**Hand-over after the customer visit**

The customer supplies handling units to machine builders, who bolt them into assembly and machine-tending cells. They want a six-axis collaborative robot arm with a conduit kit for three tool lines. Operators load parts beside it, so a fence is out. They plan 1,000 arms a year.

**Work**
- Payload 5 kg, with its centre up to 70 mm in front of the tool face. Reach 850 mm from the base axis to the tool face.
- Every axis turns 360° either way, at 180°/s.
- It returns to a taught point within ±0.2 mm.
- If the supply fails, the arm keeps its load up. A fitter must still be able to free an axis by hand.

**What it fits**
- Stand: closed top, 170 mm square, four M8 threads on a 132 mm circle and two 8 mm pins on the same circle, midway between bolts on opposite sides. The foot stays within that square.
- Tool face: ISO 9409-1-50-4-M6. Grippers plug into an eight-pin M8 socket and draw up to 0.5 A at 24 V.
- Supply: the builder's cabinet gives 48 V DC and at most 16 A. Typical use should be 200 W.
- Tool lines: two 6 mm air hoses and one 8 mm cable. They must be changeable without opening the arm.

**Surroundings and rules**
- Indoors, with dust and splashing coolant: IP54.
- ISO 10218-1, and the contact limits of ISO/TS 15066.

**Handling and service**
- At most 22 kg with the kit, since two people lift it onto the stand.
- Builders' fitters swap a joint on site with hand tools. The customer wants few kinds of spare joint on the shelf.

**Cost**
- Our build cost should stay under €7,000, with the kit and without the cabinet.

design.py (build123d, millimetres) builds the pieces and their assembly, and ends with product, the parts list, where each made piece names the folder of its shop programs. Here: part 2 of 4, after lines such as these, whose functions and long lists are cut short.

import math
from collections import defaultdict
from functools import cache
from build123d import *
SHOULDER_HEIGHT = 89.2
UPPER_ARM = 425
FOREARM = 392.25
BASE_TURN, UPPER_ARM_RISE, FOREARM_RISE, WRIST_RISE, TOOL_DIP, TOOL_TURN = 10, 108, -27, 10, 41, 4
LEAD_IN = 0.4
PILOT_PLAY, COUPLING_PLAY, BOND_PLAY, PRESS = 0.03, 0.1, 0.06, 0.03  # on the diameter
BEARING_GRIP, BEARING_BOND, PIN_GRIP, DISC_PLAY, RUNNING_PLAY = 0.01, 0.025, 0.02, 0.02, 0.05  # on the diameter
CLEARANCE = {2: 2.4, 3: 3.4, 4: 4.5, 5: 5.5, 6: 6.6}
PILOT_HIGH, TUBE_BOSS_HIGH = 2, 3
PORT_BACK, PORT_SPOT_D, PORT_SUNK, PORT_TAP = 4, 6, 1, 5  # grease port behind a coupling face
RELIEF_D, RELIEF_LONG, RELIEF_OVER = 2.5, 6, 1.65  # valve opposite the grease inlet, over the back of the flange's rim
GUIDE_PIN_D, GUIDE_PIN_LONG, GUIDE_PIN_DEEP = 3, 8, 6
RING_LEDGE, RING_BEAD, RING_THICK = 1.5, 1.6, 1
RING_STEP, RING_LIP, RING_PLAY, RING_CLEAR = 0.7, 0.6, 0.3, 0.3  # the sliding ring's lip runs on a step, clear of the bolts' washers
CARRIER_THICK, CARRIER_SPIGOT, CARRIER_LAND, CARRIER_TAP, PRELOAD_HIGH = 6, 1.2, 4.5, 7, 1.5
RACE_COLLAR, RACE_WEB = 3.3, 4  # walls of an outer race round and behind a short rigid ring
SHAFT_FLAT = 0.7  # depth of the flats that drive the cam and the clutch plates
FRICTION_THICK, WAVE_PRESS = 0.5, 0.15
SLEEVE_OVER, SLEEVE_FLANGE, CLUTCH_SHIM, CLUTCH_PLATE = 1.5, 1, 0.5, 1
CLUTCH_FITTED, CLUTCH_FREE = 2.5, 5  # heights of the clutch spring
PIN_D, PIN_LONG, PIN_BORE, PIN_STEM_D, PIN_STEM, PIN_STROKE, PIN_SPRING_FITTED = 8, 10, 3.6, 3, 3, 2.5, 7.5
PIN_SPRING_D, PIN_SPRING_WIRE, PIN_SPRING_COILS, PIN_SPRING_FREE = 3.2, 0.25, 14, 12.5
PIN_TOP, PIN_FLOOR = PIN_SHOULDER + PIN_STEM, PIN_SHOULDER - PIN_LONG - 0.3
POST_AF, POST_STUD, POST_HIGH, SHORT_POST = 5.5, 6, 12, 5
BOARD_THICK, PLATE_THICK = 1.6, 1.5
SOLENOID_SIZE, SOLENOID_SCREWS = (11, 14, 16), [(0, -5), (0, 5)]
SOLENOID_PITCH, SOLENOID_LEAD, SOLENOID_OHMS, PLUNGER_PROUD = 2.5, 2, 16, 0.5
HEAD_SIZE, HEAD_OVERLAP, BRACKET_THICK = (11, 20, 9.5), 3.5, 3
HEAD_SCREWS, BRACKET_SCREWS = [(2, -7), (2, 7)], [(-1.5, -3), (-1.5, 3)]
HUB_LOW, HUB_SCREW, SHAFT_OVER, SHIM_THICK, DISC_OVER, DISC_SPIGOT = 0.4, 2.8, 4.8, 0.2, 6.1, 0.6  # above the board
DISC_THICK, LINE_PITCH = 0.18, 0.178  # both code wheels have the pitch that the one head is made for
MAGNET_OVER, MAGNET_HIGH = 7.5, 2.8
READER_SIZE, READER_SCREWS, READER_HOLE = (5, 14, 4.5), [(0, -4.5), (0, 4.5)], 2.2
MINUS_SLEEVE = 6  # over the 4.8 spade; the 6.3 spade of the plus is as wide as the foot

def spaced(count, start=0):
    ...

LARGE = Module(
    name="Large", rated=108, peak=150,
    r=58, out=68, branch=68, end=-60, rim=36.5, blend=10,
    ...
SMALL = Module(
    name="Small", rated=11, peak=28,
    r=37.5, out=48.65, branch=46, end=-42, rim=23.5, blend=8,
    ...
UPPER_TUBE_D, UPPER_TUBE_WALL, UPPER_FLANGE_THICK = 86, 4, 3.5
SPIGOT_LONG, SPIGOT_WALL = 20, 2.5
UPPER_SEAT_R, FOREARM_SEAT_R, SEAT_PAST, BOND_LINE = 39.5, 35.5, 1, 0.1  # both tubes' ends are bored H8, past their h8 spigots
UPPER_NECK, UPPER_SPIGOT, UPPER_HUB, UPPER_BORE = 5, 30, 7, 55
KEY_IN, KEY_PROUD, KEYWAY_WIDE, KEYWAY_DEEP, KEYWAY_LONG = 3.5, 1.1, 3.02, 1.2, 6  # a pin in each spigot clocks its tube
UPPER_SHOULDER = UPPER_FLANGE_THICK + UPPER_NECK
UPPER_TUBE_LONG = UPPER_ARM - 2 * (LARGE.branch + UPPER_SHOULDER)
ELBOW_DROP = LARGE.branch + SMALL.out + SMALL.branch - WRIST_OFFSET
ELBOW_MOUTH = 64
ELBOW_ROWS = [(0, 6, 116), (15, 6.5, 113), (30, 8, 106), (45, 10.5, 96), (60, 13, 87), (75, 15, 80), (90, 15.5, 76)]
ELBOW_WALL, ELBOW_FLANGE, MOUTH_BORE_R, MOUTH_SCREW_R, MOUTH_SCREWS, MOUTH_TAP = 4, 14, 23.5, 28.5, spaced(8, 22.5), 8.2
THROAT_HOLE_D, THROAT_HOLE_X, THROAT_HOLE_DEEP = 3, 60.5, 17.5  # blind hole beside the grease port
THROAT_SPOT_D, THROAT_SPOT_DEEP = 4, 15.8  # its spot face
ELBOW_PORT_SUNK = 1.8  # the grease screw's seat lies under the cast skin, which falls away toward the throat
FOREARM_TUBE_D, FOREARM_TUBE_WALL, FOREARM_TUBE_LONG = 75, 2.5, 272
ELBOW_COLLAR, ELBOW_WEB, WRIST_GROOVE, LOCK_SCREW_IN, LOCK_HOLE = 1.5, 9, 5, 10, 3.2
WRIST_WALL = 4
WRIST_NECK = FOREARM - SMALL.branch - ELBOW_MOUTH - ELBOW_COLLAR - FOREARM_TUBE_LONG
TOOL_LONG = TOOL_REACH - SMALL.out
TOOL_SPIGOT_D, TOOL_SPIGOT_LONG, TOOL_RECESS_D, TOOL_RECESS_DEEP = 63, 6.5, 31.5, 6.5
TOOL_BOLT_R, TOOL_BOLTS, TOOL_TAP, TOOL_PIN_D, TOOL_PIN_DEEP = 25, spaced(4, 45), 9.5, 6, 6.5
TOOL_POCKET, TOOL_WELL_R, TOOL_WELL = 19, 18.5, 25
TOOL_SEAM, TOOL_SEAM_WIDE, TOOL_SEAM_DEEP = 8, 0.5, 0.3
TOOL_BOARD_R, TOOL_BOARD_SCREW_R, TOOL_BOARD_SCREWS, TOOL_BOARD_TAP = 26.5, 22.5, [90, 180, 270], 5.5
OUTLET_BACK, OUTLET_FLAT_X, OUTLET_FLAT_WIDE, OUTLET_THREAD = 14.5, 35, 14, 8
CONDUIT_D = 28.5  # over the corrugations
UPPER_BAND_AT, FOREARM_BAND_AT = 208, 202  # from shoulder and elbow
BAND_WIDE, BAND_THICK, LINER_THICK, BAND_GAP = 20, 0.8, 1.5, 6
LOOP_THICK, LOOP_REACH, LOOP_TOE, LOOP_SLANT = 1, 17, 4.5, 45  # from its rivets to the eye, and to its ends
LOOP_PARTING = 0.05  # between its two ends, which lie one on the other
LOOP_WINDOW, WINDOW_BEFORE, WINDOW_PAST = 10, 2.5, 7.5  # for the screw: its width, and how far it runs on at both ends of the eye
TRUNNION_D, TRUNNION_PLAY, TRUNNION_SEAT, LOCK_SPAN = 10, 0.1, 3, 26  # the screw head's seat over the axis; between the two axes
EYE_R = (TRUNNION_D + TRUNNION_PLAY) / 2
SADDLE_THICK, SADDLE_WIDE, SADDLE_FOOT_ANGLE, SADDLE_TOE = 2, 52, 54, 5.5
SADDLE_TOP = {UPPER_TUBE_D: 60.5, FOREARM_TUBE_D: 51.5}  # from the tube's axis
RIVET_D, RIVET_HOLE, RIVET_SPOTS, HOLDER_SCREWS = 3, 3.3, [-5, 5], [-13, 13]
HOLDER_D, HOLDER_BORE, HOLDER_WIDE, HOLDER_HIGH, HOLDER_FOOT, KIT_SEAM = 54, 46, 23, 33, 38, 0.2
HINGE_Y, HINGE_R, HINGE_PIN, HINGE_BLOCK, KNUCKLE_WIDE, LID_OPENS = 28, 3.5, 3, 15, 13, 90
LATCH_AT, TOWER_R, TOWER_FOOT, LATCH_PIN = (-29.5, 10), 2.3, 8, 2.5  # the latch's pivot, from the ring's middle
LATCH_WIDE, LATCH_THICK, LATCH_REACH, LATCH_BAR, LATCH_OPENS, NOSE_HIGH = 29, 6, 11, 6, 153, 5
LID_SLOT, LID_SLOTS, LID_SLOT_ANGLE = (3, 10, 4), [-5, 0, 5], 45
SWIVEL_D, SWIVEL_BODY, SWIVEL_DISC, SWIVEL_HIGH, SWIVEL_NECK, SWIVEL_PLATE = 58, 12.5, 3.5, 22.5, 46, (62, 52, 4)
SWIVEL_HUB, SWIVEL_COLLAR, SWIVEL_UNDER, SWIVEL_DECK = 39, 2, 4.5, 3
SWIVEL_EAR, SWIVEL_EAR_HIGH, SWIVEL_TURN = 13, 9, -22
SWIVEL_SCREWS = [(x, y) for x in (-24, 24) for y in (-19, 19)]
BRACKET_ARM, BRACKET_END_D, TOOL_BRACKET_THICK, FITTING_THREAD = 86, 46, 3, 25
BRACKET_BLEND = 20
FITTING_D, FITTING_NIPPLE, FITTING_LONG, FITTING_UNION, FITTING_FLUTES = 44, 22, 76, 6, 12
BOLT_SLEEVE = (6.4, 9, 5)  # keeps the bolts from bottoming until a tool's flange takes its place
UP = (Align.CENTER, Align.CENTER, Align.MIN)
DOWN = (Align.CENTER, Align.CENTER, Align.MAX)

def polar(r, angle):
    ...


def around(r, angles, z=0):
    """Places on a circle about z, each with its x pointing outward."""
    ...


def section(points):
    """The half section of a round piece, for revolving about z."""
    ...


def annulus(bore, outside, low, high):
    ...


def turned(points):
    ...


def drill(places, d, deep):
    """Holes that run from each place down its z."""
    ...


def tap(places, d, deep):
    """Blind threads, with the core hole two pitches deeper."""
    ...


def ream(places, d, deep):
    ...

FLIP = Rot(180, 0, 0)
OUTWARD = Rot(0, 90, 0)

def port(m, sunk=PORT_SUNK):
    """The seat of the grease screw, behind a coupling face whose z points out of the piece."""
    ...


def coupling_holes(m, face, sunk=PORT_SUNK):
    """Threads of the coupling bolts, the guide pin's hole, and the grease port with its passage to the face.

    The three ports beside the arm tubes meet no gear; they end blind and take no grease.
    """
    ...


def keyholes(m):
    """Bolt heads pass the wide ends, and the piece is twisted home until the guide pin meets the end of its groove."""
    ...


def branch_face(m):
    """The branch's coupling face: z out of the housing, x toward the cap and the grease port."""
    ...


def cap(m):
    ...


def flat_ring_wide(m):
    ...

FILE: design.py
UPPER_SPIGOT_R, FOREARM_SPIGOT_R = UPPER_SEAT_R - BOND_LINE, FOREARM_SEAT_R - BOND_LINE
UPPER_KEYWAYS, FOREARM_KEYWAYS = [0, UPPER_TUBE_LONG - KEYWAY_LONG], [FOREARM_TUBE_LONG - KEYWAY_LONG]
UPPER_KEY = around(UPPER_SPIGOT_R, [0], UPPER_SHOULDER + KEY_IN)[0] * OUTWARD
ELBOW_KEY = around(FOREARM_SPIGOT_R, [180], ELBOW_COLLAR + KEY_IN)[0] * OUTWARD
KEY_DEEP = GUIDE_PIN_LONG - KEY_PROUD


def keyways(bore_r, starts):
    with Locations(*[(0, 0, z) for z in starts]):
        Box(bore_r + KEYWAY_DEEP, KEYWAY_WIDE, KEYWAY_LONG, align=(Align.MIN, Align.CENTER, Align.MIN), mode=Mode.SUBTRACT)


def tube_section(outside, wall, long, seat, spigot):
    """Only the bore between the two seats stays as drawn."""
    r, bore, deep = outside / 2, outside / 2 - wall, spigot + SEAT_PAST
    return [(r, 0), (seat, 0, LEAD_IN), (seat, deep), (bore, deep), (bore, long - deep), (seat, long - deep), (seat, long, LEAD_IN), (r, long)]


UPPER_TUBE = tube_section(UPPER_TUBE_D, UPPER_TUBE_WALL, UPPER_TUBE_LONG, UPPER_SEAT_R, UPPER_SPIGOT)
FOREARM_TUBE = tube_section(FOREARM_TUBE_D, FOREARM_TUBE_WALL, FOREARM_TUBE_LONG, FOREARM_SEAT_R, SPIGOT_LONG)


def make_upper_tube():
    with BuildPart() as piece:
        revolve(section(UPPER_TUBE), Axis.Z)
        keyways(UPPER_SEAT_R, UPPER_KEYWAYS)
    return piece.part


def tube_flange_section():
    """Neck and thick hub keep the plate's bending out of the bond, which sees 6 MPa at the rated moment. The spigot tapers to its tip."""
    m, spigot, top = LARGE, UPPER_SPIGOT_R, UPPER_SHOULDER + UPPER_SPIGOT
    bore, pilot, neck = UPPER_BORE / 2, m.pilot_r - COUPLING_PLAY / 2, UPPER_TUBE_D / 2
    return [(bore, -PILOT_HIGH, LEAD_IN), (pilot, -PILOT_HIGH, LEAD_IN), (pilot, 0), (m.branch_r, 0), (m.branch_r, UPPER_FLANGE_THICK, 0.5),
            (neck, UPPER_FLANGE_THICK, 1), (neck, UPPER_SHOULDER), (spigot, UPPER_SHOULDER), (spigot, top, 0.8), (spigot - SPIGOT_WALL, top),
            (bore, UPPER_SHOULDER + UPPER_HUB)]


def make_tube_flange():
    m = LARGE
    with BuildPart() as piece:
        revolve(section(tube_flange_section()), Axis.Z)
        drill(around(m.bolt_r, m.bolt_angles, UPPER_FLANGE_THICK), CLEARANCE[m.bolt], UPPER_FLANGE_THICK)
        drill(around(m.bolt_r, [180], UPPER_FLANGE_THICK), GUIDE_PIN_D + 0.1, UPPER_FLANGE_THICK)
        ream([UPPER_KEY], GUIDE_PIN_D - PIN_GRIP, KEY_DEEP)
    return piece.part


def elbow_plane(angle, gap, d):
    across = Vector(polar(1, angle)[0], 0, polar(1, angle)[1])
    return Plane(Vector(ELBOW_MOUTH, 0, 0) - across * (gap + d / 2), across, across.cross(Vector(0, -1, 0)))


def horn(rows, wall=0):
    with BuildPart() as body:
        for row in rows:
            with BuildSketch(elbow_plane(*row)):
                Circle(row[2] / 2 - wall)
        loft()
    return body.part


MOUTH = elbow_plane(*ELBOW_ROWS[-1]).location  # z along the forearm


@cache
def elbow_room():
    """The hollow of the adapter, which leaves a flange inside each face."""
    room = horn(ELBOW_ROWS, ELBOW_WALL)
    with BuildPart() as body:
        add(room)
        for face, bore, outside in ((Location(), LARGE.pilot_r - 1.5, LARGE.r + 5), (MOUTH, MOUTH_BORE_R - 1.5, 43)):
            add(face * turned(annulus(2 * bore, 2 * outside, -ELBOW_FLANGE, 1)), mode=Mode.SUBTRACT)
    return body.part


def make_elbow_adapter():
    outside, room = horn(ELBOW_ROWS), elbow_room()
    with BuildPart() as piece:
        add(outside)
        add(room, mode=Mode.SUBTRACT)
        drill([Location()], 2 * LARGE.pilot_r, PILOT_HIGH + 0.5)
        drill([MOUTH], 2 * MOUTH_BORE_R, PILOT_HIGH + 0.5)
        coupling_holes(LARGE, Location(), ELBOW_PORT_SUNK)
        drill([Pos(THROAT_HOLE_X, 0, 0)], THROAT_SPOT_D, THROAT_SPOT_DEEP)
        drill([Pos(THROAT_HOLE_X, 0, 0)], THROAT_HOLE_D, THROAT_HOLE_DEEP)
        tap([MOUTH * p for p in around(MOUTH_SCREW_R, MOUTH_SCREWS)], 4, MOUTH_TAP)
    return piece.part


def elbow_ring_section():
    pilot, spigot, top = MOUTH_BORE_R - COUPLING_PLAY / 2, FOREARM_SPIGOT_R, ELBOW_COLLAR + SPIGOT_LONG
    bore, collar = pilot - SPIGOT_WALL, ELBOW_ROWS[-1][2] / 2
    return [(bore, -PILOT_HIGH, LEAD_IN), (pilot, -PILOT_HIGH, LEAD_IN), (pilot, 0), (collar, 0), (collar, ELBOW_COLLAR, 0.3), (spigot, ELBOW_COLLAR),
            (spigot, top, 0.8), (spigot - SPIGOT_WALL, top, LEAD_IN), (spigot - SPIGOT_WALL, ELBOW_WEB), (bore, ELBOW_WEB, LEAD_IN)]


def make_elbow_ring():
    with BuildPart() as piece:
        revolve(section(elbow_ring_section()), Axis.Z)
        drill(around(MOUTH_SCREW_R, MOUTH_SCREWS, ELBOW_WEB), CLEARANCE[4], ELBOW_WEB)
        ream([ELBOW_KEY], GUIDE_PIN_D - PIN_GRIP, KEY_DEEP)
    return piece.part


def lock_screw(z):
    return Pos(-FOREARM_TUBE_D / 2, 0, z) * Rot(0, -90, 0)


def make_forearm_tube():
    with BuildPart() as piece:
        revolve(section(FOREARM_TUBE), Axis.Z)
        drill([lock_screw(LOCK_SCREW_IN)], LOCK_HOLE, 5)  # close, since the screw clocks the wrist ring
        keyways(FOREARM_SEAT_R, FOREARM_KEYWAYS)
    return piece.part


WRIST_LEDGE = flat_ring_wide(SMALL) + RING_BEAD - WRIST_GROOVE


def wrist_ring_section():
    """A pilot, a keyhole rim with the flat ring's ledge, a groove for the bolt heads and their spanner, the sliding ring's step, and the tube's spigot."""
    m, spigot, top = SMALL, FOREARM_SPIGOT_R, WRIST_NECK + SPIGOT_LONG
    near, far, ledge, pilot = m.flange_rim, m.flange_rim + WRIST_GROOVE, m.r - RING_THICK, m.pilot_r - COUPLING_PLAY / 2
    bore = m.ring_r - WRIST_WALL
    return [(bore, -PILOT_HIGH, LEAD_IN), (pilot, -PILOT_HIGH, LEAD_IN), (pilot, 0), (m.r, 0, 0.3), (m.r, near - WRIST_LEDGE), (ledge, near - WRIST_LEDGE),
            (ledge, near), (m.ring_r, near), (m.ring_r, far), (ledge, far), (ledge, far + RING_STEP), (m.r, far + RING_STEP), (m.r, WRIST_NECK),
            (spigot, WRIST_NECK), (spigot, top, 0.8), (spigot - WRIST_WALL, top, LEAD_IN), (spigot - WRIST_WALL, far + WRIST_WALL), (bore, far + WRIST_WALL, LEAD_IN)]


def make_wrist_ring():
    slots = keyholes(SMALL)
    with BuildPart() as piece:
        revolve(section(wrist_ring_section()), Axis.Z)
        extrude(slots, SMALL.flange_rim, dir=(0, 0, 1), mode=Mode.SUBTRACT)
        drill([lock_screw(WRIST_NECK + LOCK_SCREW_IN)], 3, 8)  # tapped through
    return piece.part


def tool_flange_section():
    m, shoulder, spigot, recess = SMALL, TOOL_SPIGOT_LONG - TOOL_LONG, TOOL_SPIGOT_D / 2, TOOL_RECESS_D / 2
    return [(0, TOOL_RECESS_DEEP - TOOL_LONG), (recess, TOOL_RECESS_DEEP - TOOL_LONG), (recess, -TOOL_LONG, 0.5), (spigot, -TOOL_LONG, 0.5), (spigot, shoulder),
            (m.r, shoulder, 2), (m.r, 0, 0.3), (m.pilot_r, 0, LEAD_IN), (m.pilot_r, -TOOL_POCKET), (TOOL_WELL_R, -TOOL_POCKET),
            (TOOL_WELL_R, -TOOL_WELL), (0, -TOOL_WELL)]


TOOL_FACE = Pos(0, 0, -TOOL_LONG) * FLIP
OUTLET = Pos(OUTLET_FLAT_X, 0, -OUTLET_BACK) * OUTWARD


def make_tool_flange():
    with BuildPart() as piece:
        revolve(section(tool_flange_section()), Axis.Z)
        revolve(section(annulus(2 * (SMALL.r - TOOL_SEAM_DEEP), 3 * SMALL.r, -TOOL_SEAM - TOOL_SEAM_WIDE, -TOOL_SEAM)), Axis.Z, mode=Mode.SUBTRACT)
        with Locations(OUTLET):
            Box(OUTLET_FLAT_WIDE, 40, 5, align=UP, mode=Mode.SUBTRACT)
        drill([OUTLET], OUTLET_THREAD, 9)  # tapped through
        coupling_holes(SMALL, Location())
        tap([TOOL_FACE * p for p in around(TOOL_BOLT_R, TOOL_BOLTS)], 6, TOOL_TAP)
        ream([TOOL_FACE * Pos(TOOL_BOLT_R, 0, 0)], TOOL_PIN_D, TOOL_PIN_DEEP)
        tap(around(TOOL_BOARD_SCREW_R, TOOL_BOARD_SCREWS, -TOOL_POCKET), 3, TOOL_BOARD_TAP)
    return piece.part


def make_tool_board():
    with BuildPart() as piece:
        Cylinder(TOOL_BOARD_R, BOARD_THICK, align=UP)
        with Locations(*around(TOOL_BOARD_SCREW_R, TOOL_BOARD_SCREWS)):
            Hole(1.6)
    return piece.part


# ---------------------------------------------------------------- conduit kit: z along the tube, x toward the holder


def band_r(tube_d):
    return tube_d / 2 + LINER_THICK


def band_opening(tube_d):
    """Half the angle of the gap, which stays open, so that the screw can always draw the band tighter."""
    return math.degrees(BAND_GAP / 2 / band_r(tube_d))


def loop_angle(tube_d):
    """How far from the gap each loop is riveted on."""
    out = band_r(tube_d) + BAND_THICK + LOOP_THICK + EYE_R
    return math.degrees(math.atan2(LOOP_REACH, out) + math.asin(LOCK_SPAN / 2 / math.hypot(LOOP_REACH, out)))


def loop_places(tube_d):
    """Each loop lies as a tangent on the band, with x outward and y toward the gap."""
    return [side * around(band_r(tube_d) + BAND_THICK, [180 - loop_angle(tube_d)])[0] for side in (Location(), FLIP)]


EYE = Pos(LOOP_THICK + EYE_R, LOOP_REACH, 0)
LOOP_LEAVES = EYE.position + Vector(*polar(EYE_R + LOOP_THICK / 2, -LOOP_SLANT))  # where the strap's middle leaves the eye, and where it turns flat again
LOOP_SLOPE = Vector(*polar(1, -90 - LOOP_SLANT))
LOOP_KNEE = LOOP_LEAVES + LOOP_SLOPE * (1.5 * LOOP_THICK + LOOP_PARTING - LOOP_LEAVES.X) / LOOP_SLOPE.X
LOOP_RIVETS = [Pos(2 * LOOP_THICK + LOOP_PARTING, 0, z) * OUTWARD for z in RIVET_SPOTS]


def loop_rivets(tube_d):
    return [place * rivet for place in loop_places(tube_d) for rivet in LOOP_RIVETS]


def band(tube_d):
    r, opening = band_r(tube_d), band_opening(tube_d)
    with BuildPart() as piece:
        revolve(Rot(0, 0, opening - 180) * section(annulus(2 * r, 2 * (r + BAND_THICK), -BAND_WIDE / 2, BAND_WIDE / 2)), Axis.Z, 360 - 2 * opening)
        drill(rivets(tube_d) + loop_rivets(tube_d), RIVET_HOLE, 5)
    return piece.part


def make_band_loop():
    """A strap that runs round a trunnion and back onto itself. The screw passes through its window."""
    t, r, eye = LOOP_THICK, EYE_R + LOOP_THICK / 2, EYE.position
    with BuildPart() as piece:
        with BuildLine() as strap:
            Line((t / 2, -LOOP_TOE), (t / 2, LOOP_REACH))
            CenterArc(eye, r, 180, -180 - LOOP_SLANT)
            FilletPolyline(LOOP_LEAVES, LOOP_KNEE, (LOOP_KNEE.X, -LOOP_TOE), radius=1.5 * t)
        with BuildSketch(Plane(strap.wire() @ 0, (0, 0, 1), strap.wire() % 0)):
            Rectangle(BAND_WIDE, t)
        sweep(path=strap.wire())
        with BuildSketch():
            near, far, across = Vector(0, LOOP_REACH - WINDOW_BEFORE), LOOP_LEAVES + LOOP_SLOPE * WINDOW_PAST, Vector(*polar(t, -LOOP_SLANT))
            Polygon(near - (t, 0), near + (2 * t, 0), far - across, far + across, eye + (2 * r, -r), eye + (2 * r, 2 * r), (-t, eye.Y + 2 * r), align=None)
        extrude(amount=LOOP_WINDOW / 2, both=True, mode=Mode.SUBTRACT)
        drill(LOOP_RIVETS, RIVET_HOLE, 3 * t)
    return piece.part


def trunnion_section():
    return [(0, -BAND_WIDE / 2), (TRUNNION_D / 2, -BAND_WIDE / 2, 0.5), (TRUNNION_D / 2, BAND_WIDE / 2, 0.5), (0, BAND_WIDE / 2)]


LOCK_SEAT = Pos(TRUNNION_SEAT, 0, 0) * OUTWARD


def make_band_trunnion():
    """It rocks in its loop, so that the screw's head always bears square on the flat."""
    with BuildPart() as piece:
        revolve(section(trunnion_section()), Axis.Z)
        with Locations(LOCK_SEAT):
            Box(LOOP_WINDOW, TRUNNION_D, TRUNNION_D, align=UP, mode=Mode.SUBTRACT)
        drill([LOCK_SEAT], CLEARANCE[5], TRUNNION_D)
    return piece.part


def rivets(tube_d):
    r = band_r(tube_d) + BAND_THICK + SADDLE_THICK
    return [p * OUTWARD for z in RIVET_SPOTS for p in around(r, [-SADDLE_FOOT_ANGLE, SADDLE_FOOT_ANGLE], z)]


def saddle_line(tube_d):
    """The middle of the sheet, from toe to toe. Each foot is a tangent to the band."""
    top, leg = SADDLE_TOP[tube_d] - SADDLE_THICK / 2, (SADDLE_WIDE - SADDLE_THICK) / 2
    (x, y), (dx, dy) = polar(band_r(tube_d) + BAND_THICK + SADDLE_THICK / 2, SADDLE_FOOT_ANGLE), polar(1, SADDLE_FOOT_ANGLE + 90)
    half = [(top, leg), (x + dx * (leg - y) / dy, leg), (x + dx * SADDLE_TOE, y + dy * SADDLE_TOE)]
    return [(u, -v) for u, v in half[::-1]] + half


def saddle(tube_d):
    with BuildPart() as piece:
        with BuildLine():
            path = FilletPolyline(*saddle_line(tube_d), radius=1.5 * SADDLE_THICK)
        with BuildSketch(Plane(path @ 0, (0, 0, 1), path % 0)):
            Rectangle(BAND_WIDE, SADDLE_THICK)
        sweep()
        drill(rivets(tube_d), RIVET_HOLE, 5)
        drill([Pos(SADDLE_TOP[tube_d], y, 0) * OUTWARD for y in HOLDER_SCREWS], CLEARANCE[5], 3)
    return piece.part


def liner(tube_d):
    """Squeezed between band and tube; it stands out 1.5 at each edge."""
    with BuildPart() as piece:
        revolve(section(annulus(tube_d - 0.4, 2 * band_r(tube_d), -BAND_WIDE / 2 - 1.5, BAND_WIDE / 2 + 1.5)), Axis.Z)
        Box(tube_d, BAND_GAP + 4, 2 * BAND_WIDE, align=(Align.MAX, Align.CENTER, Align.CENTER), mode=Mode.SUBTRACT)
    return piece.part


def make_upper_band():
    return band(UPPER_TUBE_D)


def make_forearm_band():
    return band(FOREARM_TUBE_D)


def make_upper_saddle():
    return saddle(UPPER_TUBE_D)


def make_forearm_saddle():
    return saddle(FOREARM_TUBE_D)


def make_swivel_plate():
    with BuildPart() as piece:
        with BuildSketch():
            RectangleRounded(*SWIVEL_PLATE[:2], 6)
            with Locations(*SWIVEL_SCREWS):
                Circle(CLEARANCE[5] / 2, mode=Mode.SUBTRACT)
            with Locations(*[(0, y) for y in HOLDER_SCREWS]):
                Circle(2.5, mode=Mode.SUBTRACT)  # M5, tapped through
        extrude(amount=SWIVEL_PLATE[2])
    return piece.part


def tool_face_holes():
    """Place and diameter of the holes that match ISO 9409-1-50-4-M6 in four positions."""
    return [((0, 0), TOOL_RECESS_D), *((polar(TOOL_BOLT_R, a), CLEARANCE[6]) for a in TOOL_BOLTS), *((polar(TOOL_BOLT_R, a), TOOL_PIN_D + 0.2) for a in spaced(4))]


def make_tool_bracket():
    with BuildPart() as piece:
        with BuildSketch() as sketch:
            Circle(TOOL_SPIGOT_D / 2)
            with Locations((BRACKET_ARM / 2, 0)):
                SlotCenterToCenter(BRACKET_ARM, BRACKET_END_D)
            fillet([v for v in sketch.vertices() if 0 < v.X < TOOL_SPIGOT_D / 2], BRACKET_BLEND)
        extrude(amount=TOOL_BRACKET_THICK)
        for at, d in [*tool_face_holes(), ((BRACKET_ARM, 0), FITTING_THREAD + 0.5)]:
            with Locations(at):
                Hole(d / 2)
    return piece.part


# ---------------------------------------------------------------- bought units


def flexspline(m):
    """The hat: a thin toothed sleeve, a diaphragm and a brim."""
    sleeve, brim = m.pitch_r - 0.4, m.seat - m.brim
    with BuildPart() as piece:
        revolve(section([(sleeve, m.cam_low), (m.pitch_r + 0.4, m.cam_low), (m.pitch_r + 0.4, m.cam_top), (sleeve + 0.5, m.cam_top), (sleeve + 0.5, brim),
                         (m.gear_r - 0.02, brim), (m.gear_r - 0.02, m.seat, 0.5), (m.ring_r + 1.2, m.seat), (m.ring_r + 1.2, brim + 0.6), (sleeve, brim + 0.6)]), Axis.Z)
        drill(around(m.gear_screw_r, m.gear_screws, m.seat), CLEARANCE[m.bolt], m.brim)
    return piece.part


def roller_track(m, r):
    """The vee in which the crossed rollers run: behind the teeth, or round them where the ring is short."""
    middle = (m.gear_face + m.race_face) / 2 if m.short_ring else (m.race_face + m.seat - m.brim) / 2 + 1
    return [(r, middle - m.bolt / 2), (r + m.bolt / 2, middle), (r, middle + m.bolt / 2)]


def outer_race(m):
    bore, top, front, back = m.ring_r + 0.6, m.seat - m.brim, m.gear_face + 0.5, m.race_face + 0.5
    if m.short_ring:
        inside = [(bore + RACE_COLLAR, m.race_face), (bore + RACE_COLLAR, front, 0.3), (bore, front), *roller_track(m, bore), (bore, back),
                  (bore - RACE_WEB, back), (bore - RACE_WEB, top - 0.6), (bore, top - 0.6)]
    else:
        inside = [(bore, m.race_face), *roller_track(m, bore)]
    with BuildPart() as piece:
        revolve(section([*inside, (bore, top), (m.gear_r - 0.02, top), (m.gear_r - 0.02, m.race_face, 0.5)]), Axis.Z)
        drill(around(m.gear_screw_r, m.gear_screws, top), CLEARANCE[m.bolt], m.gear_long)
    return piece.part


def rigid_ring(m):
    """The ring of 202 teeth, with the inner race and the rollers of the output bearing."""
    bore, race, top, front = m.pitch_r + 0.5, m.ring_r + 0.5, m.seat - m.brim - 0.6, m.gear_face + 0.5
    if m.short_ring:
        outside = [(m.ring_r, front), (race, front), *roller_track(m, race), (race, m.race_face, 0.5), (bore + 2.5, m.race_face), (bore + 1.5, m.cam_top)]
    else:
        outside = [(m.ring_r, m.race_face), (race, m.race_face), *roller_track(m, race), (race, top), (bore + 1, top), (bore + 1, m.cam_top)]
    with BuildPart() as piece:
        revolve(section([(bore, m.gear_face, 0.5), (m.ring_r, m.gear_face, 0.3), *outside, (bore, m.cam_top)]), Axis.Z)
        drill([p * FLIP for p in around(m.ring_screw_r, m.ring_screws, m.gear_face)], m.bolt, m.ring_wide)
    return piece.part


def wave_cam(m):
    """The oval cam in its thin ball bearing, with a flat in its bore."""
    r = m.pitch_r - 0.5
    with BuildPart() as piece:
        revolve(section([(m.cam_d / 2, m.cam_low), (r, m.cam_low), (r, m.cam_top), (m.cam_d / 2, m.cam_top, 0.3)]), Axis.Z)
        with BuildSketch(Plane.XY.offset(m.cam_low), Plane.XY.offset(m.cam_top - 1.5)):
            Circle(0.95 * r)
            Ellipse(0.82 * r, 0.78 * r, mode=Mode.SUBTRACT)
        extrude(amount=1.5, mode=Mode.SUBTRACT)
        with Locations((m.cam_d / 2 - SHAFT_FLAT + 0.1, 0, m.cam_low)):
            Box(2, 10, m.ring_wide - 0.5, align=(Align.MIN, Align.CENTER, Align.MIN))
    return piece.part


def stator(m):
    with BuildPart() as piece:
        revolve(section(annulus(2 * m.gap_r, 2 * m.stator_r, m.stack_z, m.stack_z + m.stack)), Axis.Z)
        with PolarLocations(m.gap_r, 18):
            Box(2.4, 1.2, 60, mode=Mode.SUBTRACT)
    return piece.part


def winding_r(m):
    return m.stator_r - 0.4 * m.coil


def windings(m):
    with BuildPart() as piece:
        for face, way in ((m.stack_z, -1), (m.stack_z + m.stack, 1)):
            revolve(section([(m.gap_r + 1.3, face), (winding_r(m), face), (winding_r(m), face + way * m.coil, 1.2), (m.gap_r + 1.3, face + way * m.coil, 1.2)]), Axis.Z)
    return piece.part


def rotor(m):
    with BuildPart() as piece:
        revolve(section([(m.rotor_d / 2, m.rotor_z, LEAD_IN), *annulus(m.rotor_d, 2 * m.gap_r - 1.2, m.rotor_z, m.rotor_z + m.stack + 4)[1:]]), Axis.Z)
        with PolarLocations(m.gap_r - 0.6, 20):
            Box(4, 0.5, 60, mode=Mode.SUBTRACT)
    return piece.part


def bearing_ring(size, outer):
    bore, outside, wide = size
    between = bore + 0.32 * (outside - bore)
    seat, free = (outside / 2, between / 2 + 0.2) if outer else (bore / 2, between / 2)
    track = [(free, 0.3 * wide), (free + 0.14 * wide, wide / 2), (free, 0.7 * wide)]  # the row of balls
    return turned([(seat, 0, 0.3), (free, 0), *track, (free, wide), (seat, wide, 0.3)])


def lip_seal(size):
    """Its open side, at z = 0, looks at the grease."""
    lip, case, wide = size[0] / 2, size[1] / 2 + 0.02, size[2]
    return turned([(lip - 0.1, 1), (lip + 0.5, 0.3), (lip + 1, 0.3), (lip + 1.4, wide - 0.9), (case - 0.9, wide - 0.9), (case - 0.9, 0), (case, 0, 0.4), (case, wide, 0.4), (lip + 0.7, wide)])


def wave_spring(bore, outside, high, thick):
    """Three waves, drawn a little higher than the gap in which they press."""
    wave = (high + WAVE_PRESS - thick) / 2
    rims = [Edge.make_spline([(*polar(d / 2, a), wave + polar(wave, 3 * a)[0]) for a in spaced(24)], periodic=True) for d in (bore, outside)]
    with BuildPart() as piece:
        extrude(Face.make_surface_from_curves(*rims), thick, dir=(0, 0, 1))
    return piece.part


def bearing_spring(m):
    return wave_spring(m.rear[1] - 4.4, m.rear[1] - 1, PRELOAD_HIGH, 0.4)


def brake_spring(m):
    return turned(annulus(m.rear[0] + 0.6, m.clutch_d - 1, 0, CLUTCH_FITTED))


def brake_shim(m):
    return turned(annulus(m.rear[0] + 0.2, m.clutch_d, 0, CLUTCH_SHIM))


def friction_washer(m):
    return turned(annulus(m.rear[0] + 0.2, m.clutch_d, 0, FRICTION_THICK))


def encoder_shim(m):
    return turned(annulus(m.tube[0] + 1.5, m.rear[0] - 0.5, 0, SHIM_THICK))


def encoder_disc(m):
    return turned(annulus(m.disc_bore, 2 * m.disc_r, 0, DISC_THICK))


def magnet_ring(m):
    bore = m.journal + DISC_PLAY
    return turned([(bore / 2, 0, 0.15), *annulus(bore, 2 * m.magnet_r, 0, MAGNET_HIGH)[1:]])


def make_pin_spring():
    return turned(annulus(PIN_SPRING_D - 2 * PIN_SPRING_WIRE, PIN_SPRING_D, 0, PIN_SPRING_FITTED))


def make_relief_valve():
    """A cartridge with a sprung ball between its two mouths; the outlet is at z = 0."""
    r, mouth = RELIEF_D / 2, 0.7
    return turned([(0, 2 - RELIEF_LONG), (mouth, 2 - RELIEF_LONG), (mouth, -RELIEF_LONG), (r, -RELIEF_LONG, 0.3), (r, 0), (mouth, 0), (mouth, -2), (0, -2)])


def make_guide_pin():
    return turned([(0, 0), (GUIDE_PIN_D / 2, 0, 0.3), (GUIDE_PIN_D / 2, GUIDE_PIN_LONG, 0.3), (0, GUIDE_PIN_LONG)])

def make_tool_bolt_sleeve():
    return turned(annulus(*BOLT_SLEEVE[:2], 0, BOLT_SLEEVE[2]))


def make_rivet():
    """As set: its rolled end beds into the liner."""
    r, grip = RIVET_D / 2, SADDLE_THICK + BAND_THICK + 0.06
    return turned([(0, -grip - 0.4), (r + 0.8, -grip - 0.4), (r + 0.8, -grip), (r, -grip), (r, 0), (r + 1.2, 0), (r + 0.6, 0.9), (0, 1.2)])


def circlip(m):
    groove, thick = m.clip
    with BuildPart() as piece:
        with BuildSketch():
            with Locations((-0.4, 0)):
                Circle(groove / 2 + 2)
            with Locations((groove / 2 + 1.4, 0)):
                RectangleRounded(4.4, 10, 1)
            Circle(groove / 2, mode=Mode.SUBTRACT)
            with Locations((groove / 2 + 1.4, 0)):
                Rectangle(8, 3.2, mode=Mode.SUBTRACT)
                with GridLocations(0, 6.6, 1, 2):
                    Circle(0.85, mode=Mode.SUBTRACT)
        extrude(amount=thick)
    return piece.part


def make_solenoid_frame():
    long, wide, high = SOLENOID_SIZE
    with BuildPart() as piece:
        Box(long, wide, high, align=UP)
        with Locations((0, 0, 3)):
            Box(long, wide - 2, high - 4, align=UP, mode=Mode.SUBTRACT)
            Cylinder(4.8, high - 4, align=UP)  # coil
        drill([Pos(0, 0, high - 1)], 4.2, high - 4)
        Hole(1.1)
        drill([Pos(*s) * FLIP for s in SOLENOID_SCREWS], 2, 3)
    return piece.part


PLUNGER_TIP = PIN_TOP - POST_HIGH - BOARD_THICK


def make_solenoid_plunger():
    """Drawn switched on; its end stands out on top, to free the brake by hand."""
    shoulder, end = SOLENOID_SIZE[2] - 1 - PIN_STROKE, SOLENOID_SIZE[2] + PLUNGER_PROUD
    return turned([(0, PLUNGER_TIP), (1, PLUNGER_TIP, 0.2), (1, 3), (2, 3), (2, shoulder), (1, shoulder), (1, end), (0, end)])


def make_encoder_head():
    long, wide, high = HEAD_SIZE
    with BuildPart() as piece:
        Box(long, wide, high, align=UP)
        chamfer(piece.edges().filter_by(Axis.Z), 1.5)
        with Locations((-long / 2, 0, DISC_OVER + DISC_THICK / 2 - BRACKET_THICK)):  # the disc runs through this slot
            Box(2 * HEAD_OVERLAP + 1.5, wide, 1.8, mode=Mode.SUBTRACT)
        with Locations(*HEAD_SCREWS):
            Hole(CLEARANCE[2] / 2)
    return piece.part


def make_angle_reader():
    with BuildPart() as piece:
        Box(*READER_SIZE, align=DOWN)
        drill([Pos(*s) for s in READER_SCREWS], 2, 3.5)
    return piece.part


def plug(size):
    """A board header with its keyed plug pushed home."""
    long, wide, high = size
    with BuildPart() as piece:
        Box(long, wide, 0.7 * high, align=UP)
        Box(long - 0.8, wide - 1, high, align=UP)
        with Locations((0, wide / 2, 0.3 * high)):
            Box(1.2, 1, high, align=UP, mode=Mode.SUBTRACT)  # key
    return piece.part


def make_spade_lugs():
    """Two board tabs on one foot, with their sleeved receptacles. The plus is the wider, so that the pair can't be swapped."""
    long, wide, high = LARGE.power_plug
    with BuildPart() as piece:
        Box(long, wide, 1.5, align=UP)
        for side, sleeve in ((-1, MINUS_SLEEVE), (1, wide)):
            with Locations((side * LARGE.power_pitch / 2, 0)):
                Box(3.2, sleeve, high - 3, align=UP)
                Cylinder(1.5, high, align=UP)
    return piece.part


def tube_bush(m):
    """Guards the wires where they leave the output flange. It caps the boss and lines its hole, and the plugs still pass."""
    bore, seat, grip = m.bush_bore / 2, m.bush_seat / 2, m.boss_r - 0.15
    return turned([(bore, -1, LEAD_IN), (grip + 1.2, -1, LEAD_IN), (grip + 1.2, TUBE_BOSS_HIGH - 0.3), (grip, TUBE_BOSS_HIGH - 0.3, 0.3), (grip, 0),
                   (seat, 0), (seat, 1), (bore, 1)])


def hexagon(across_flats, low, high):
    with BuildPart() as prism:
        with BuildSketch(Plane.XY.offset(low)):
            RegularPolygon(across_flats / 2, 6, major_radius=False, rotation=30)
        extrude(amount=high - low)
    return prism.part


def post_thread(high):
    return min(high - 1.2, 7)


def post(high):
    with BuildPart() as piece:
        add(hexagon(POST_AF, 0, high))
        Cylinder(1.5, POST_STUD, align=DOWN)
        drill([Pos(0, 0, high)], 3, post_thread(high))
    return piece.part


def cap_screw(d, long):
    head, key = {2: (3.8, 1.5), 3: (5.5, 2.5), 4: (7, 3), 5: (8.5, 4), 6: (10, 5)}[d]
    with BuildPart() as piece:
        revolve(section([(0, -long), (d / 2, -long, 0.12 * d), (d / 2, 0), (head / 2, 0), (head / 2, d, 0.1 * d), (0, d)]), Axis.Z)
        add(hexagon(key, 0.45 * d, d), mode=Mode.SUBTRACT)
    return piece.part


def button_screw(d, long):
    head, high, key = {3: (5.7, 1.65, 2), 5: (9.5, 2.75, 3), 8: (14, 4.4, 5)}[d]
    with BuildPart() as piece:
        revolve(section([(0, -long), (d / 2, -long, 0.1 * d), (d / 2, 0), (head / 2, 0), (head / 2, 0.15 * high), (0.45 * head, 0.45 * high),
                         (0.35 * head, 0.8 * high), (0.22 * head, high), (0, high)]), Axis.Z)
        add(hexagon(key, 0.4 * high, high), mode=Mode.SUBTRACT)
    return piece.part


def coupling_bolt(m):
    across_flats, head = {3: (5.5, 2), 4: (7, 2.8)}[m.bolt]
    washer, thick = m.washer
    with BuildPart() as piece:
        revolve(section([(0, thick - m.bolt_long), (m.bolt / 2, thick - m.bolt_long, 0.4), (m.bolt / 2, 0), (washer / 2, 0), (washer / 2, thick), (0, thick)]), Axis.Z)
        add(hexagon(across_flats, thick, thick + head))
    return piece.part


def make_hub_screw():
    with BuildPart() as piece:
        revolve(section([(0, -4), (1.5, -4, 0.4), (1.5, 0), (0, 0)]), Axis.Z)
        add(hexagon(1.5, -1.2, 0), mode=Mode.SUBTRACT)
    return piece.part


def nut(d, across_flats, high):
    with BuildPart() as piece:
        revolve(section([(d / 2, 0), (0.59 * across_flats, 0, 0.06 * across_flats), (0.59 * across_flats, high, 0.06 * across_flats), (d / 2, high)]), Axis.Z)
        add(hexagon(across_flats, 0, high), mode=Mode.INTERSECT)
    return piece.part


def make_band_nut():
    """A barrel nut, which is the second trunnion."""
    with BuildPart() as piece:
        revolve(section(trunnion_section()), Axis.Z)
        drill([Pos(TRUNNION_D / 2, 0, 0) * OUTWARD], 5, TRUNNION_D)
    return piece.part


def panel_connector(thread, stub, collar, long, pins):
    with BuildPart() as piece:
        revolve(section([(0, -stub), (thread / 2, -stub), (thread / 2, 0), (collar / 2, 0), (collar / 2, 1.5), (thread / 2, 1.5), (thread / 2, long, 0.3),
                         (thread / 2 - 1, long), (thread / 2 - 1, long - 5), (0, long - 5)]), Axis.Z)
        with Locations(*around(thread / 4, spaced(pins), long - 5)):
            Cylinder(thread / 24, 4, align=UP)
    return piece.part


# A conduit holder has x along the conduit and its origin in the ring's middle; it stands on its foot at z = -HOLDER_HIGH.


def make_holder_body():
    """The lower half ring on its foot, with the hinge's cheeks and pin on one side, and the latch's tower and pin on the other."""
    back, front = HINGE_Y + HINGE_R, LATCH_AT[0] - TOWER_R
    with BuildPart() as piece:
        with BuildSketch(Plane.YZ):
            Polygon((-HOLDER_FOOT / 2, -HOLDER_HIGH), (HOLDER_FOOT / 2, -HOLDER_HIGH), (HINGE_Y, -HINGE_BLOCK), (back, -HINGE_BLOCK), (back, 0),
                    (front, 0), (front, -TOWER_FOOT), align=None)
            with Locations((HINGE_Y, 0)):
                Circle(HINGE_R)
            with Locations(LATCH_AT):
                Circle(TOWER_R)
                Rectangle(2 * TOWER_R, LATCH_AT[1], align=(Align.CENTER, Align.MAX))
            Circle(HOLDER_BORE / 2, mode=Mode.SUBTRACT)
        extrude(amount=HOLDER_WIDE / 2, both=True)
        with Locations((0, *LATCH_AT)):
            Cylinder(LATCH_PIN / 2, LATCH_WIDE, rotation=(0, 90, 0))
        with BuildSketch(Plane.YZ):  # slot for the lid's knuckle; its floor stops the open lid
            with Locations((HINGE_Y, 0)):
                Rectangle(4 * HINGE_R, 2 * HINGE_R)
                Circle(HINGE_R + KIT_SEAM)
                Circle(HINGE_PIN / 2, mode=Mode.SUBTRACT)
        extrude(amount=(KNUCKLE_WIDE + KIT_SEAM) / 2, both=True, mode=Mode.SUBTRACT)
        drill([Pos(0, y, -HOLDER_HIGH) * FLIP for y in HOLDER_SCREWS], 5, 10)
    return piece.part


def make_holder_lid():
    """The upper half ring with three slots, its knuckle, and the nose over which the latch swings."""
    shoulder, under = LATCH_AT[0] + LATCH_THICK / 2, LATCH_REACH - NOSE_HIGH
    with BuildPart() as piece:
        with BuildSketch(Plane.YZ):
            Circle(HOLDER_D / 2)
            with Locations((shoulder, LATCH_AT[1] + under)):
                Rectangle(-shoulder, HOLDER_D / 2 - LATCH_AT[1] - under, align=Align.MIN)
            Rectangle(2 * HOLDER_D, HOLDER_D, align=(Align.CENTER, Align.MAX), mode=Mode.SUBTRACT)
            with Locations((HINGE_Y, 0)):
                Circle(HINGE_R + KIT_SEAM, mode=Mode.SUBTRACT)
        extrude(amount=HOLDER_WIDE / 2, both=True)
        with BuildSketch(Plane.YZ):
            with Locations(LATCH_AT):
                Circle(LATCH_REACH)
                Rectangle(LATCH_THICK, LATCH_REACH, align=Align.MIN)
                with Locations((-TOWER_R, under)):
                    Rectangle(LATCH_THICK, NOSE_HIGH, align=Align.MIN, mode=Mode.INTERSECT)
            with Locations((HINGE_Y, 0)):
                Circle(HINGE_R)
                Polygon((-HINGE_R, 0), (HINGE_R, 0), (HINGE_R, HINGE_R + 1), (-1.5 * HINGE_R, 4 * HINGE_R), align=None)
                Circle(HINGE_PIN / 2 + 0.05, mode=Mode.SUBTRACT)
        extrude(amount=KNUCKLE_WIDE / 2, both=True)
        Cylinder(HOLDER_BORE / 2 + 0.05, HOLDER_WIDE, rotation=(0, 90, 0), mode=Mode.SUBTRACT)
        with Locations(*[Rot(LID_SLOT_ANGLE - 90, 0, 0) * Pos(x, 0, HOLDER_D / 2) for x in LID_SLOTS]):
            Box(*LID_SLOT, mode=Mode.SUBTRACT)
    return piece.part


def make_holder_latch():
    """A bail, tight on its pin. Its bar lies on the lid's nose, straight above the pin."""
    with BuildPart() as piece:
        with BuildSketch(Plane.YZ) as side:
            with Locations(LATCH_AT):
                Circle(LATCH_THICK / 2)
                Rectangle(LATCH_THICK, LATCH_REACH + LATCH_BAR, align=(Align.CENTER, Align.MIN))
                Circle(LATCH_PIN / 2, mode=Mode.SUBTRACT)
            fillet(side.vertices().group_by(Axis.Y)[-1], 1.5)
        extrude(amount=LATCH_WIDE / 2, both=True)
        with Locations((0, *LATCH_AT)):  # window for tower and nose
            Box(HOLDER_WIDE + KIT_SEAM, LATCH_THICK, 2 * LATCH_REACH, mode=Mode.SUBTRACT)
    return piece.part


def make_holder_insert():
    """Its rims keep it in the ring; the conduit slides and tilts in its flared bore."""
    half, seat, throat = HOLDER_WIDE / 2 + 0.1, HOLDER_BORE / 2, CONDUIT_D / 2 + 1.5
    side = [(seat, half), (seat + 1.5, half), (seat + 1.5, half + 1.5, 0.5), (seat - 1, half + 1.5), (seat - 1, half + 3.5, 0.8), (throat + 4.5, half + 3.5)]
    return OUTWARD * turned([*side, (throat, 0), *((r, -z, *corner) for r, z, *corner in side[::-1])])


def make_swivel_base():
    """A ring with four ears; the top's collar runs under its shoulder."""
    r, bore, shoulder = SWIVEL_D / 2 - 1, (SWIVEL_HUB + KIT_SEAM) / 2, SWIVEL_UNDER + SWIVEL_COLLAR + KIT_SEAM / 2
    with BuildPart() as piece:
        revolve(section([(bore + SWIVEL_COLLAR, 0), (r, 0), (r, SWIVEL_BODY, 0.8), (bore, SWIVEL_BODY), (bore, shoulder), (bore + SWIVEL_COLLAR, shoulder)]), Axis.Z)
        with Locations(*SWIVEL_SCREWS):
            Cylinder(SWIVEL_EAR / 2, SWIVEL_EAR_HIGH, align=UP)
        drill([Pos(*s) * FLIP for s in SWIVEL_SCREWS], 5, SWIVEL_EAR_HIGH)
    return piece.part


def make_swivel_top():
    """Two discs and the holder's seat, on a hub that turns in the base."""
    r, hub, neck, first = SWIVEL_D / 2, SWIVEL_HUB / 2, SWIVEL_NECK / 2, SWIVEL_BODY + SWIVEL_DISC
    second, collar = first + 1 + SWIVEL_DISC, SWIVEL_UNDER + SWIVEL_COLLAR
    with BuildPart() as piece:
        revolve(section([(0, SWIVEL_UNDER), (hub + SWIVEL_COLLAR, SWIVEL_UNDER, 0.8), (hub + SWIVEL_COLLAR, collar), (hub, collar), (hub, SWIVEL_BODY),
                         (r, SWIVEL_BODY, 0.6), (r, first, 0.6), (r - 2, first), (r - 2, first + 1), (r, first + 1, 0.6), (r, second, 1),
                         (neck + 1, second), (neck, SWIVEL_HIGH, 0.6), (0, SWIVEL_HIGH)]), Axis.Z)
        with Locations(*[Pos(0, y, 0) * FLIP for y in HOLDER_SCREWS]):
            CounterBoreHole(CLEARANCE[5] / 2, 5, SWIVEL_HIGH - SWIVEL_DECK)
    return piece.part


def make_fitting_nipple():
    with BuildPart() as piece:
        revolve(section([(0, -10), (FITTING_THREAD / 2, -10, 0.8), (FITTING_THREAD / 2, 0), (18, 0), (18, 11), (20, 11, 1), (20, FITTING_NIPPLE), (0, FITTING_NIPPLE)]), Axis.Z)
        add(nut(30, 38, 8))
        add(Pos(0, 0, FITTING_NIPPLE - FITTING_UNION) * nut(30, 41, FITTING_UNION))
        Hole(10)
    return piece.part


def make_fitting_body():
    r, low, top = FITTING_D / 2, FITTING_NIPPLE, FITTING_LONG
    with BuildPart() as piece:
        revolve(section([(10, low), (20.5, low), (20.5, low + 22), (r, low + 22, 1), (r, top - 18, 0.6), (r - 1.5, top - 18), (r - 1.5, top - 16), (r, top - 16, 0.6),
                         (r, top, 2), (CONDUIT_D / 2 + 0.5, top), (CONDUIT_D / 2 + 0.5, low + 10), (10, low + 10)]), Axis.Z)
        add(Pos(0, 0, low + 2) * nut(30, 41, 17))
        with Locations(*around(r, spaced(FITTING_FLUTES), low + 22)):  # grip flutes
            Box(1.6, 5, top - low - 42, align=UP, mode=Mode.SUBTRACT)
        with Locations(*around(r, spaced(6), top - 7)):  # windows of the locking claws
            Box(4, 9, 6, mode=Mode.SUBTRACT)
    return piece.part


# ---------------------------------------------------------------- where the modules stand


def rising(angle):
    return Vector(polar(1, angle)[0], 0, polar(1, angle)[1])


def frame(origin, x, z):
    return Plane(origin, x, z).location


def point(place, *at):
    return [round(v, 4) for v in (place * Pos(*at)).position]


def heading(place, *way):
    return [round(v, 6) for v in (place * Pos(*way)).position - place.position]


AWAY, ZENITH = Vector(0, 1, 0), Vector(0, 0, 1)
UPPER_WAY, FOREARM_WAY, WRIST_WAY = rising(UPPER_ARM_RISE), rising(FOREARM_RISE), rising(WRIST_RISE)
TOOL_WAY = (-AWAY).rotate(Axis((0, 0, 0), WRIST_WAY), TOOL_DIP)
BASE_AT = ZENITH * SHOULDER_HEIGHT
SHOULDER_AT = BASE_AT - AWAY * (LARGE.branch + LARGE.out)
ELBOW_AT = SHOULDER_AT + UPPER_WAY * UPPER_ARM
FOREARM_AT = ELBOW_AT + AWAY * (LARGE.out + ELBOW_DROP)
WRIST_1_AT = FOREARM_AT + FOREARM_WAY * FOREARM
WRIST_2_AT = WRIST_1_AT - AWAY * (SMALL.out + SMALL.branch)
WRIST_3_AT = WRIST_2_AT + WRIST_WAY * (SMALL.out + SMALL.branch)


class Station:
    """One axis: its module, where that stands, how its output is turned, and the links on its housing and on its output."""

    def __init__(self, name, m, at, branch, cap, output_way, link, output_link):
        self.name, self.m, self.link, self.output_link = name, m, link, output_link
        self.place, self.output = frame(at, branch, cap), frame(at, output_way, cap)
        self.branch_face, self.output_face = self.place * branch_face(m), self.output * Pos(0, 0, -m.out)
        self.rotor, self.brake, self.pin, self.clutch = f"{name} rotor", f"{name} brake", f"{name} brake pin", f"{name} slip clutch"


LINKS = ["stand", "shoulder link", "upper arm", "forearm", "wrist 1 link", "wrist 2 link", "tool"]
STATIONS = J1, J2, J3, J4, J5, J6 = [
    Station("base", LARGE, BASE_AT, -AWAY, ZENITH, (-AWAY).rotate(Axis.Z, BASE_TURN), "shoulder link", "stand"),
    Station("shoulder", LARGE, SHOULDER_AT, UPPER_WAY, -AWAY, ZENITH, "upper arm", "shoulder link"),
    Station("elbow", LARGE, ELBOW_AT, -UPPER_WAY, -AWAY, FOREARM_WAY, "upper arm", "forearm"),
    Station("wrist 1", SMALL, WRIST_1_AT, -FOREARM_WAY, AWAY, -WRIST_WAY, "forearm", "wrist 1 link"),
    Station("wrist 2", SMALL, WRIST_2_AT, AWAY, -WRIST_WAY, -TOOL_WAY, "wrist 1 link", "wrist 2 link"),
    Station("wrist 3", SMALL, WRIST_3_AT, -WRIST_WAY, -TOOL_WAY, WRIST_WAY.rotate(Axis((0, 0, 0), TOOL_WAY), 90 + TOOL_TURN), "wrist 2 link", "tool"),
]
UPPER_BAND = frame(SHOULDER_AT + UPPER_WAY * UPPER_BAND_AT, rising(UPPER_ARM_RISE + 90), UPPER_WAY)
FOREARM_BAND = frame(FOREARM_AT + FOREARM_WAY * FOREARM_BAND_AT, rising(FOREARM_RISE + 90), FOREARM_WAY)
UPPER_SEAT = UPPER_BAND * Pos(SADDLE_TOP[UPPER_TUBE_D], 0, 0) * OUTWARD
SWIVEL = UPPER_SEAT * Pos(0, 0, SWIVEL_PLATE[2])
SWIVEL_TOP = SWIVEL * Rot(0, 0, 180 + SWIVEL_TURN)
UPPER_HOLDER = SWIVEL_TOP * Pos(0, 0, SWIVEL_HIGH + HOLDER_HIGH)
FOREARM_HOLDER = FOREARM_BAND * Pos(SADDLE_TOP[FOREARM_TUBE_D] + HOLDER_HIGH, 0, 0) * OUTWARD
TOOL = J6.output_face * TOOL_FACE
BRACKET = TOOL * Rot(0, 0, -90)
FITTING = BRACKET * Pos(BRACKET_ARM, 0, 0) * FLIP

# ---------------------------------------------------------------- copies, joins and order of assembly

PLACES, BODIES = defaultdict(list), defaultdict(list, {link: [] for link in LINKS})
JOINS, JOINTS, COUPLES, DRIVES, STOPS, SPRINGS, FOLLOWERS = [], [], [], [], [], [], []
# Screws and posts go in with medium thread locker, which also seals their holes
# The cap screws take a locker made for plastics, as an anaerobic one cracks the PC-ABS caps


def copy(piece, place, body):
    PLACES[piece].append(place)
    BODIES[body].append(f"{piece}-{len(PLACES[piece])}")
    return BODIES[body][-1]


def put(names, place=None, way=(0, 0, 1), travel=130):
    """A step: the copies come from that way, in the coordinates of place."""
    names = [names] if isinstance(names, str) else names
    return {"put": names, "from": heading(place, *way), "travel": travel} if place else {"put": names}


def screws(piece, places, body, travel=70):
    return put([copy(piece, p, body) for p in places], places[0], travel=travel)


def group(name, *steps):
    return {"group": name, "steps": list(steps)}


def join(how, *pairs):
    JOINS.extend([a, b, how] for a, b in pairs)


def coupling_steps(m, face, piece, body, bolts=True, sunk=PORT_SUNK):
    """The guide pin, the grease screw, and the bolts, preset so that their heads stand off the face."""
    pin = copy("Guide pin", face * Pos(-m.bolt_r, 0, -GUIDE_PIN_DEEP), body)
    join("press", (pin, piece))
    steps = [put(pin, face, travel=20), screws("Grease screw", [face * port(m, sunk)], body, 40)]
    return steps + ([screws(f"{m.name} coupling bolt", [face * p for p in around(m.bolt_r, m.bolt_angles, m.flange_rim)], body, 20)] if bolts else [])


def key_step(place, piece, body):
    pin = copy("Guide pin", place * Pos(0, 0, -KEY_DEEP), body)
    join("press", (pin, piece))
    return put(pin, place, travel=20)


def twist_on(name, m, face, keyholes_move):
    """Bolt heads go through the keyholes, and a twist takes them home.

    The bolts are preset 1 mm higher than they are drawn. After the twist an open spanner tightens them through the
    joint's gap, crosswise in two stages, to 2.4 N m (M4) and 1 N m (M3); its jaw has 3.9 mm of height at least.
    """
    way = 1 if keyholes_move else -1
    return {**put(f"@{name}", face, (0, 0, way), 30), "turn": {"at": point(face, 0, 0, 0), "axis": heading(face, 0, 0, 1), "angle": -way * m.twist}}


def plug_place(m, name):
    x, y, turn = m.plugs[name]
    return Pos(x, y, m.board_top) * Rot(0, 0, turn)


def plug_piece(m, name):
    kinds = {"motor": f"{m.name} motor plug", "power": "Spade lugs" if m is LARGE else "Power plug", "feed": "Power plug", "bus": "Bus plug"}
    return kinds.get(name.split()[-1], "Encoder plug")
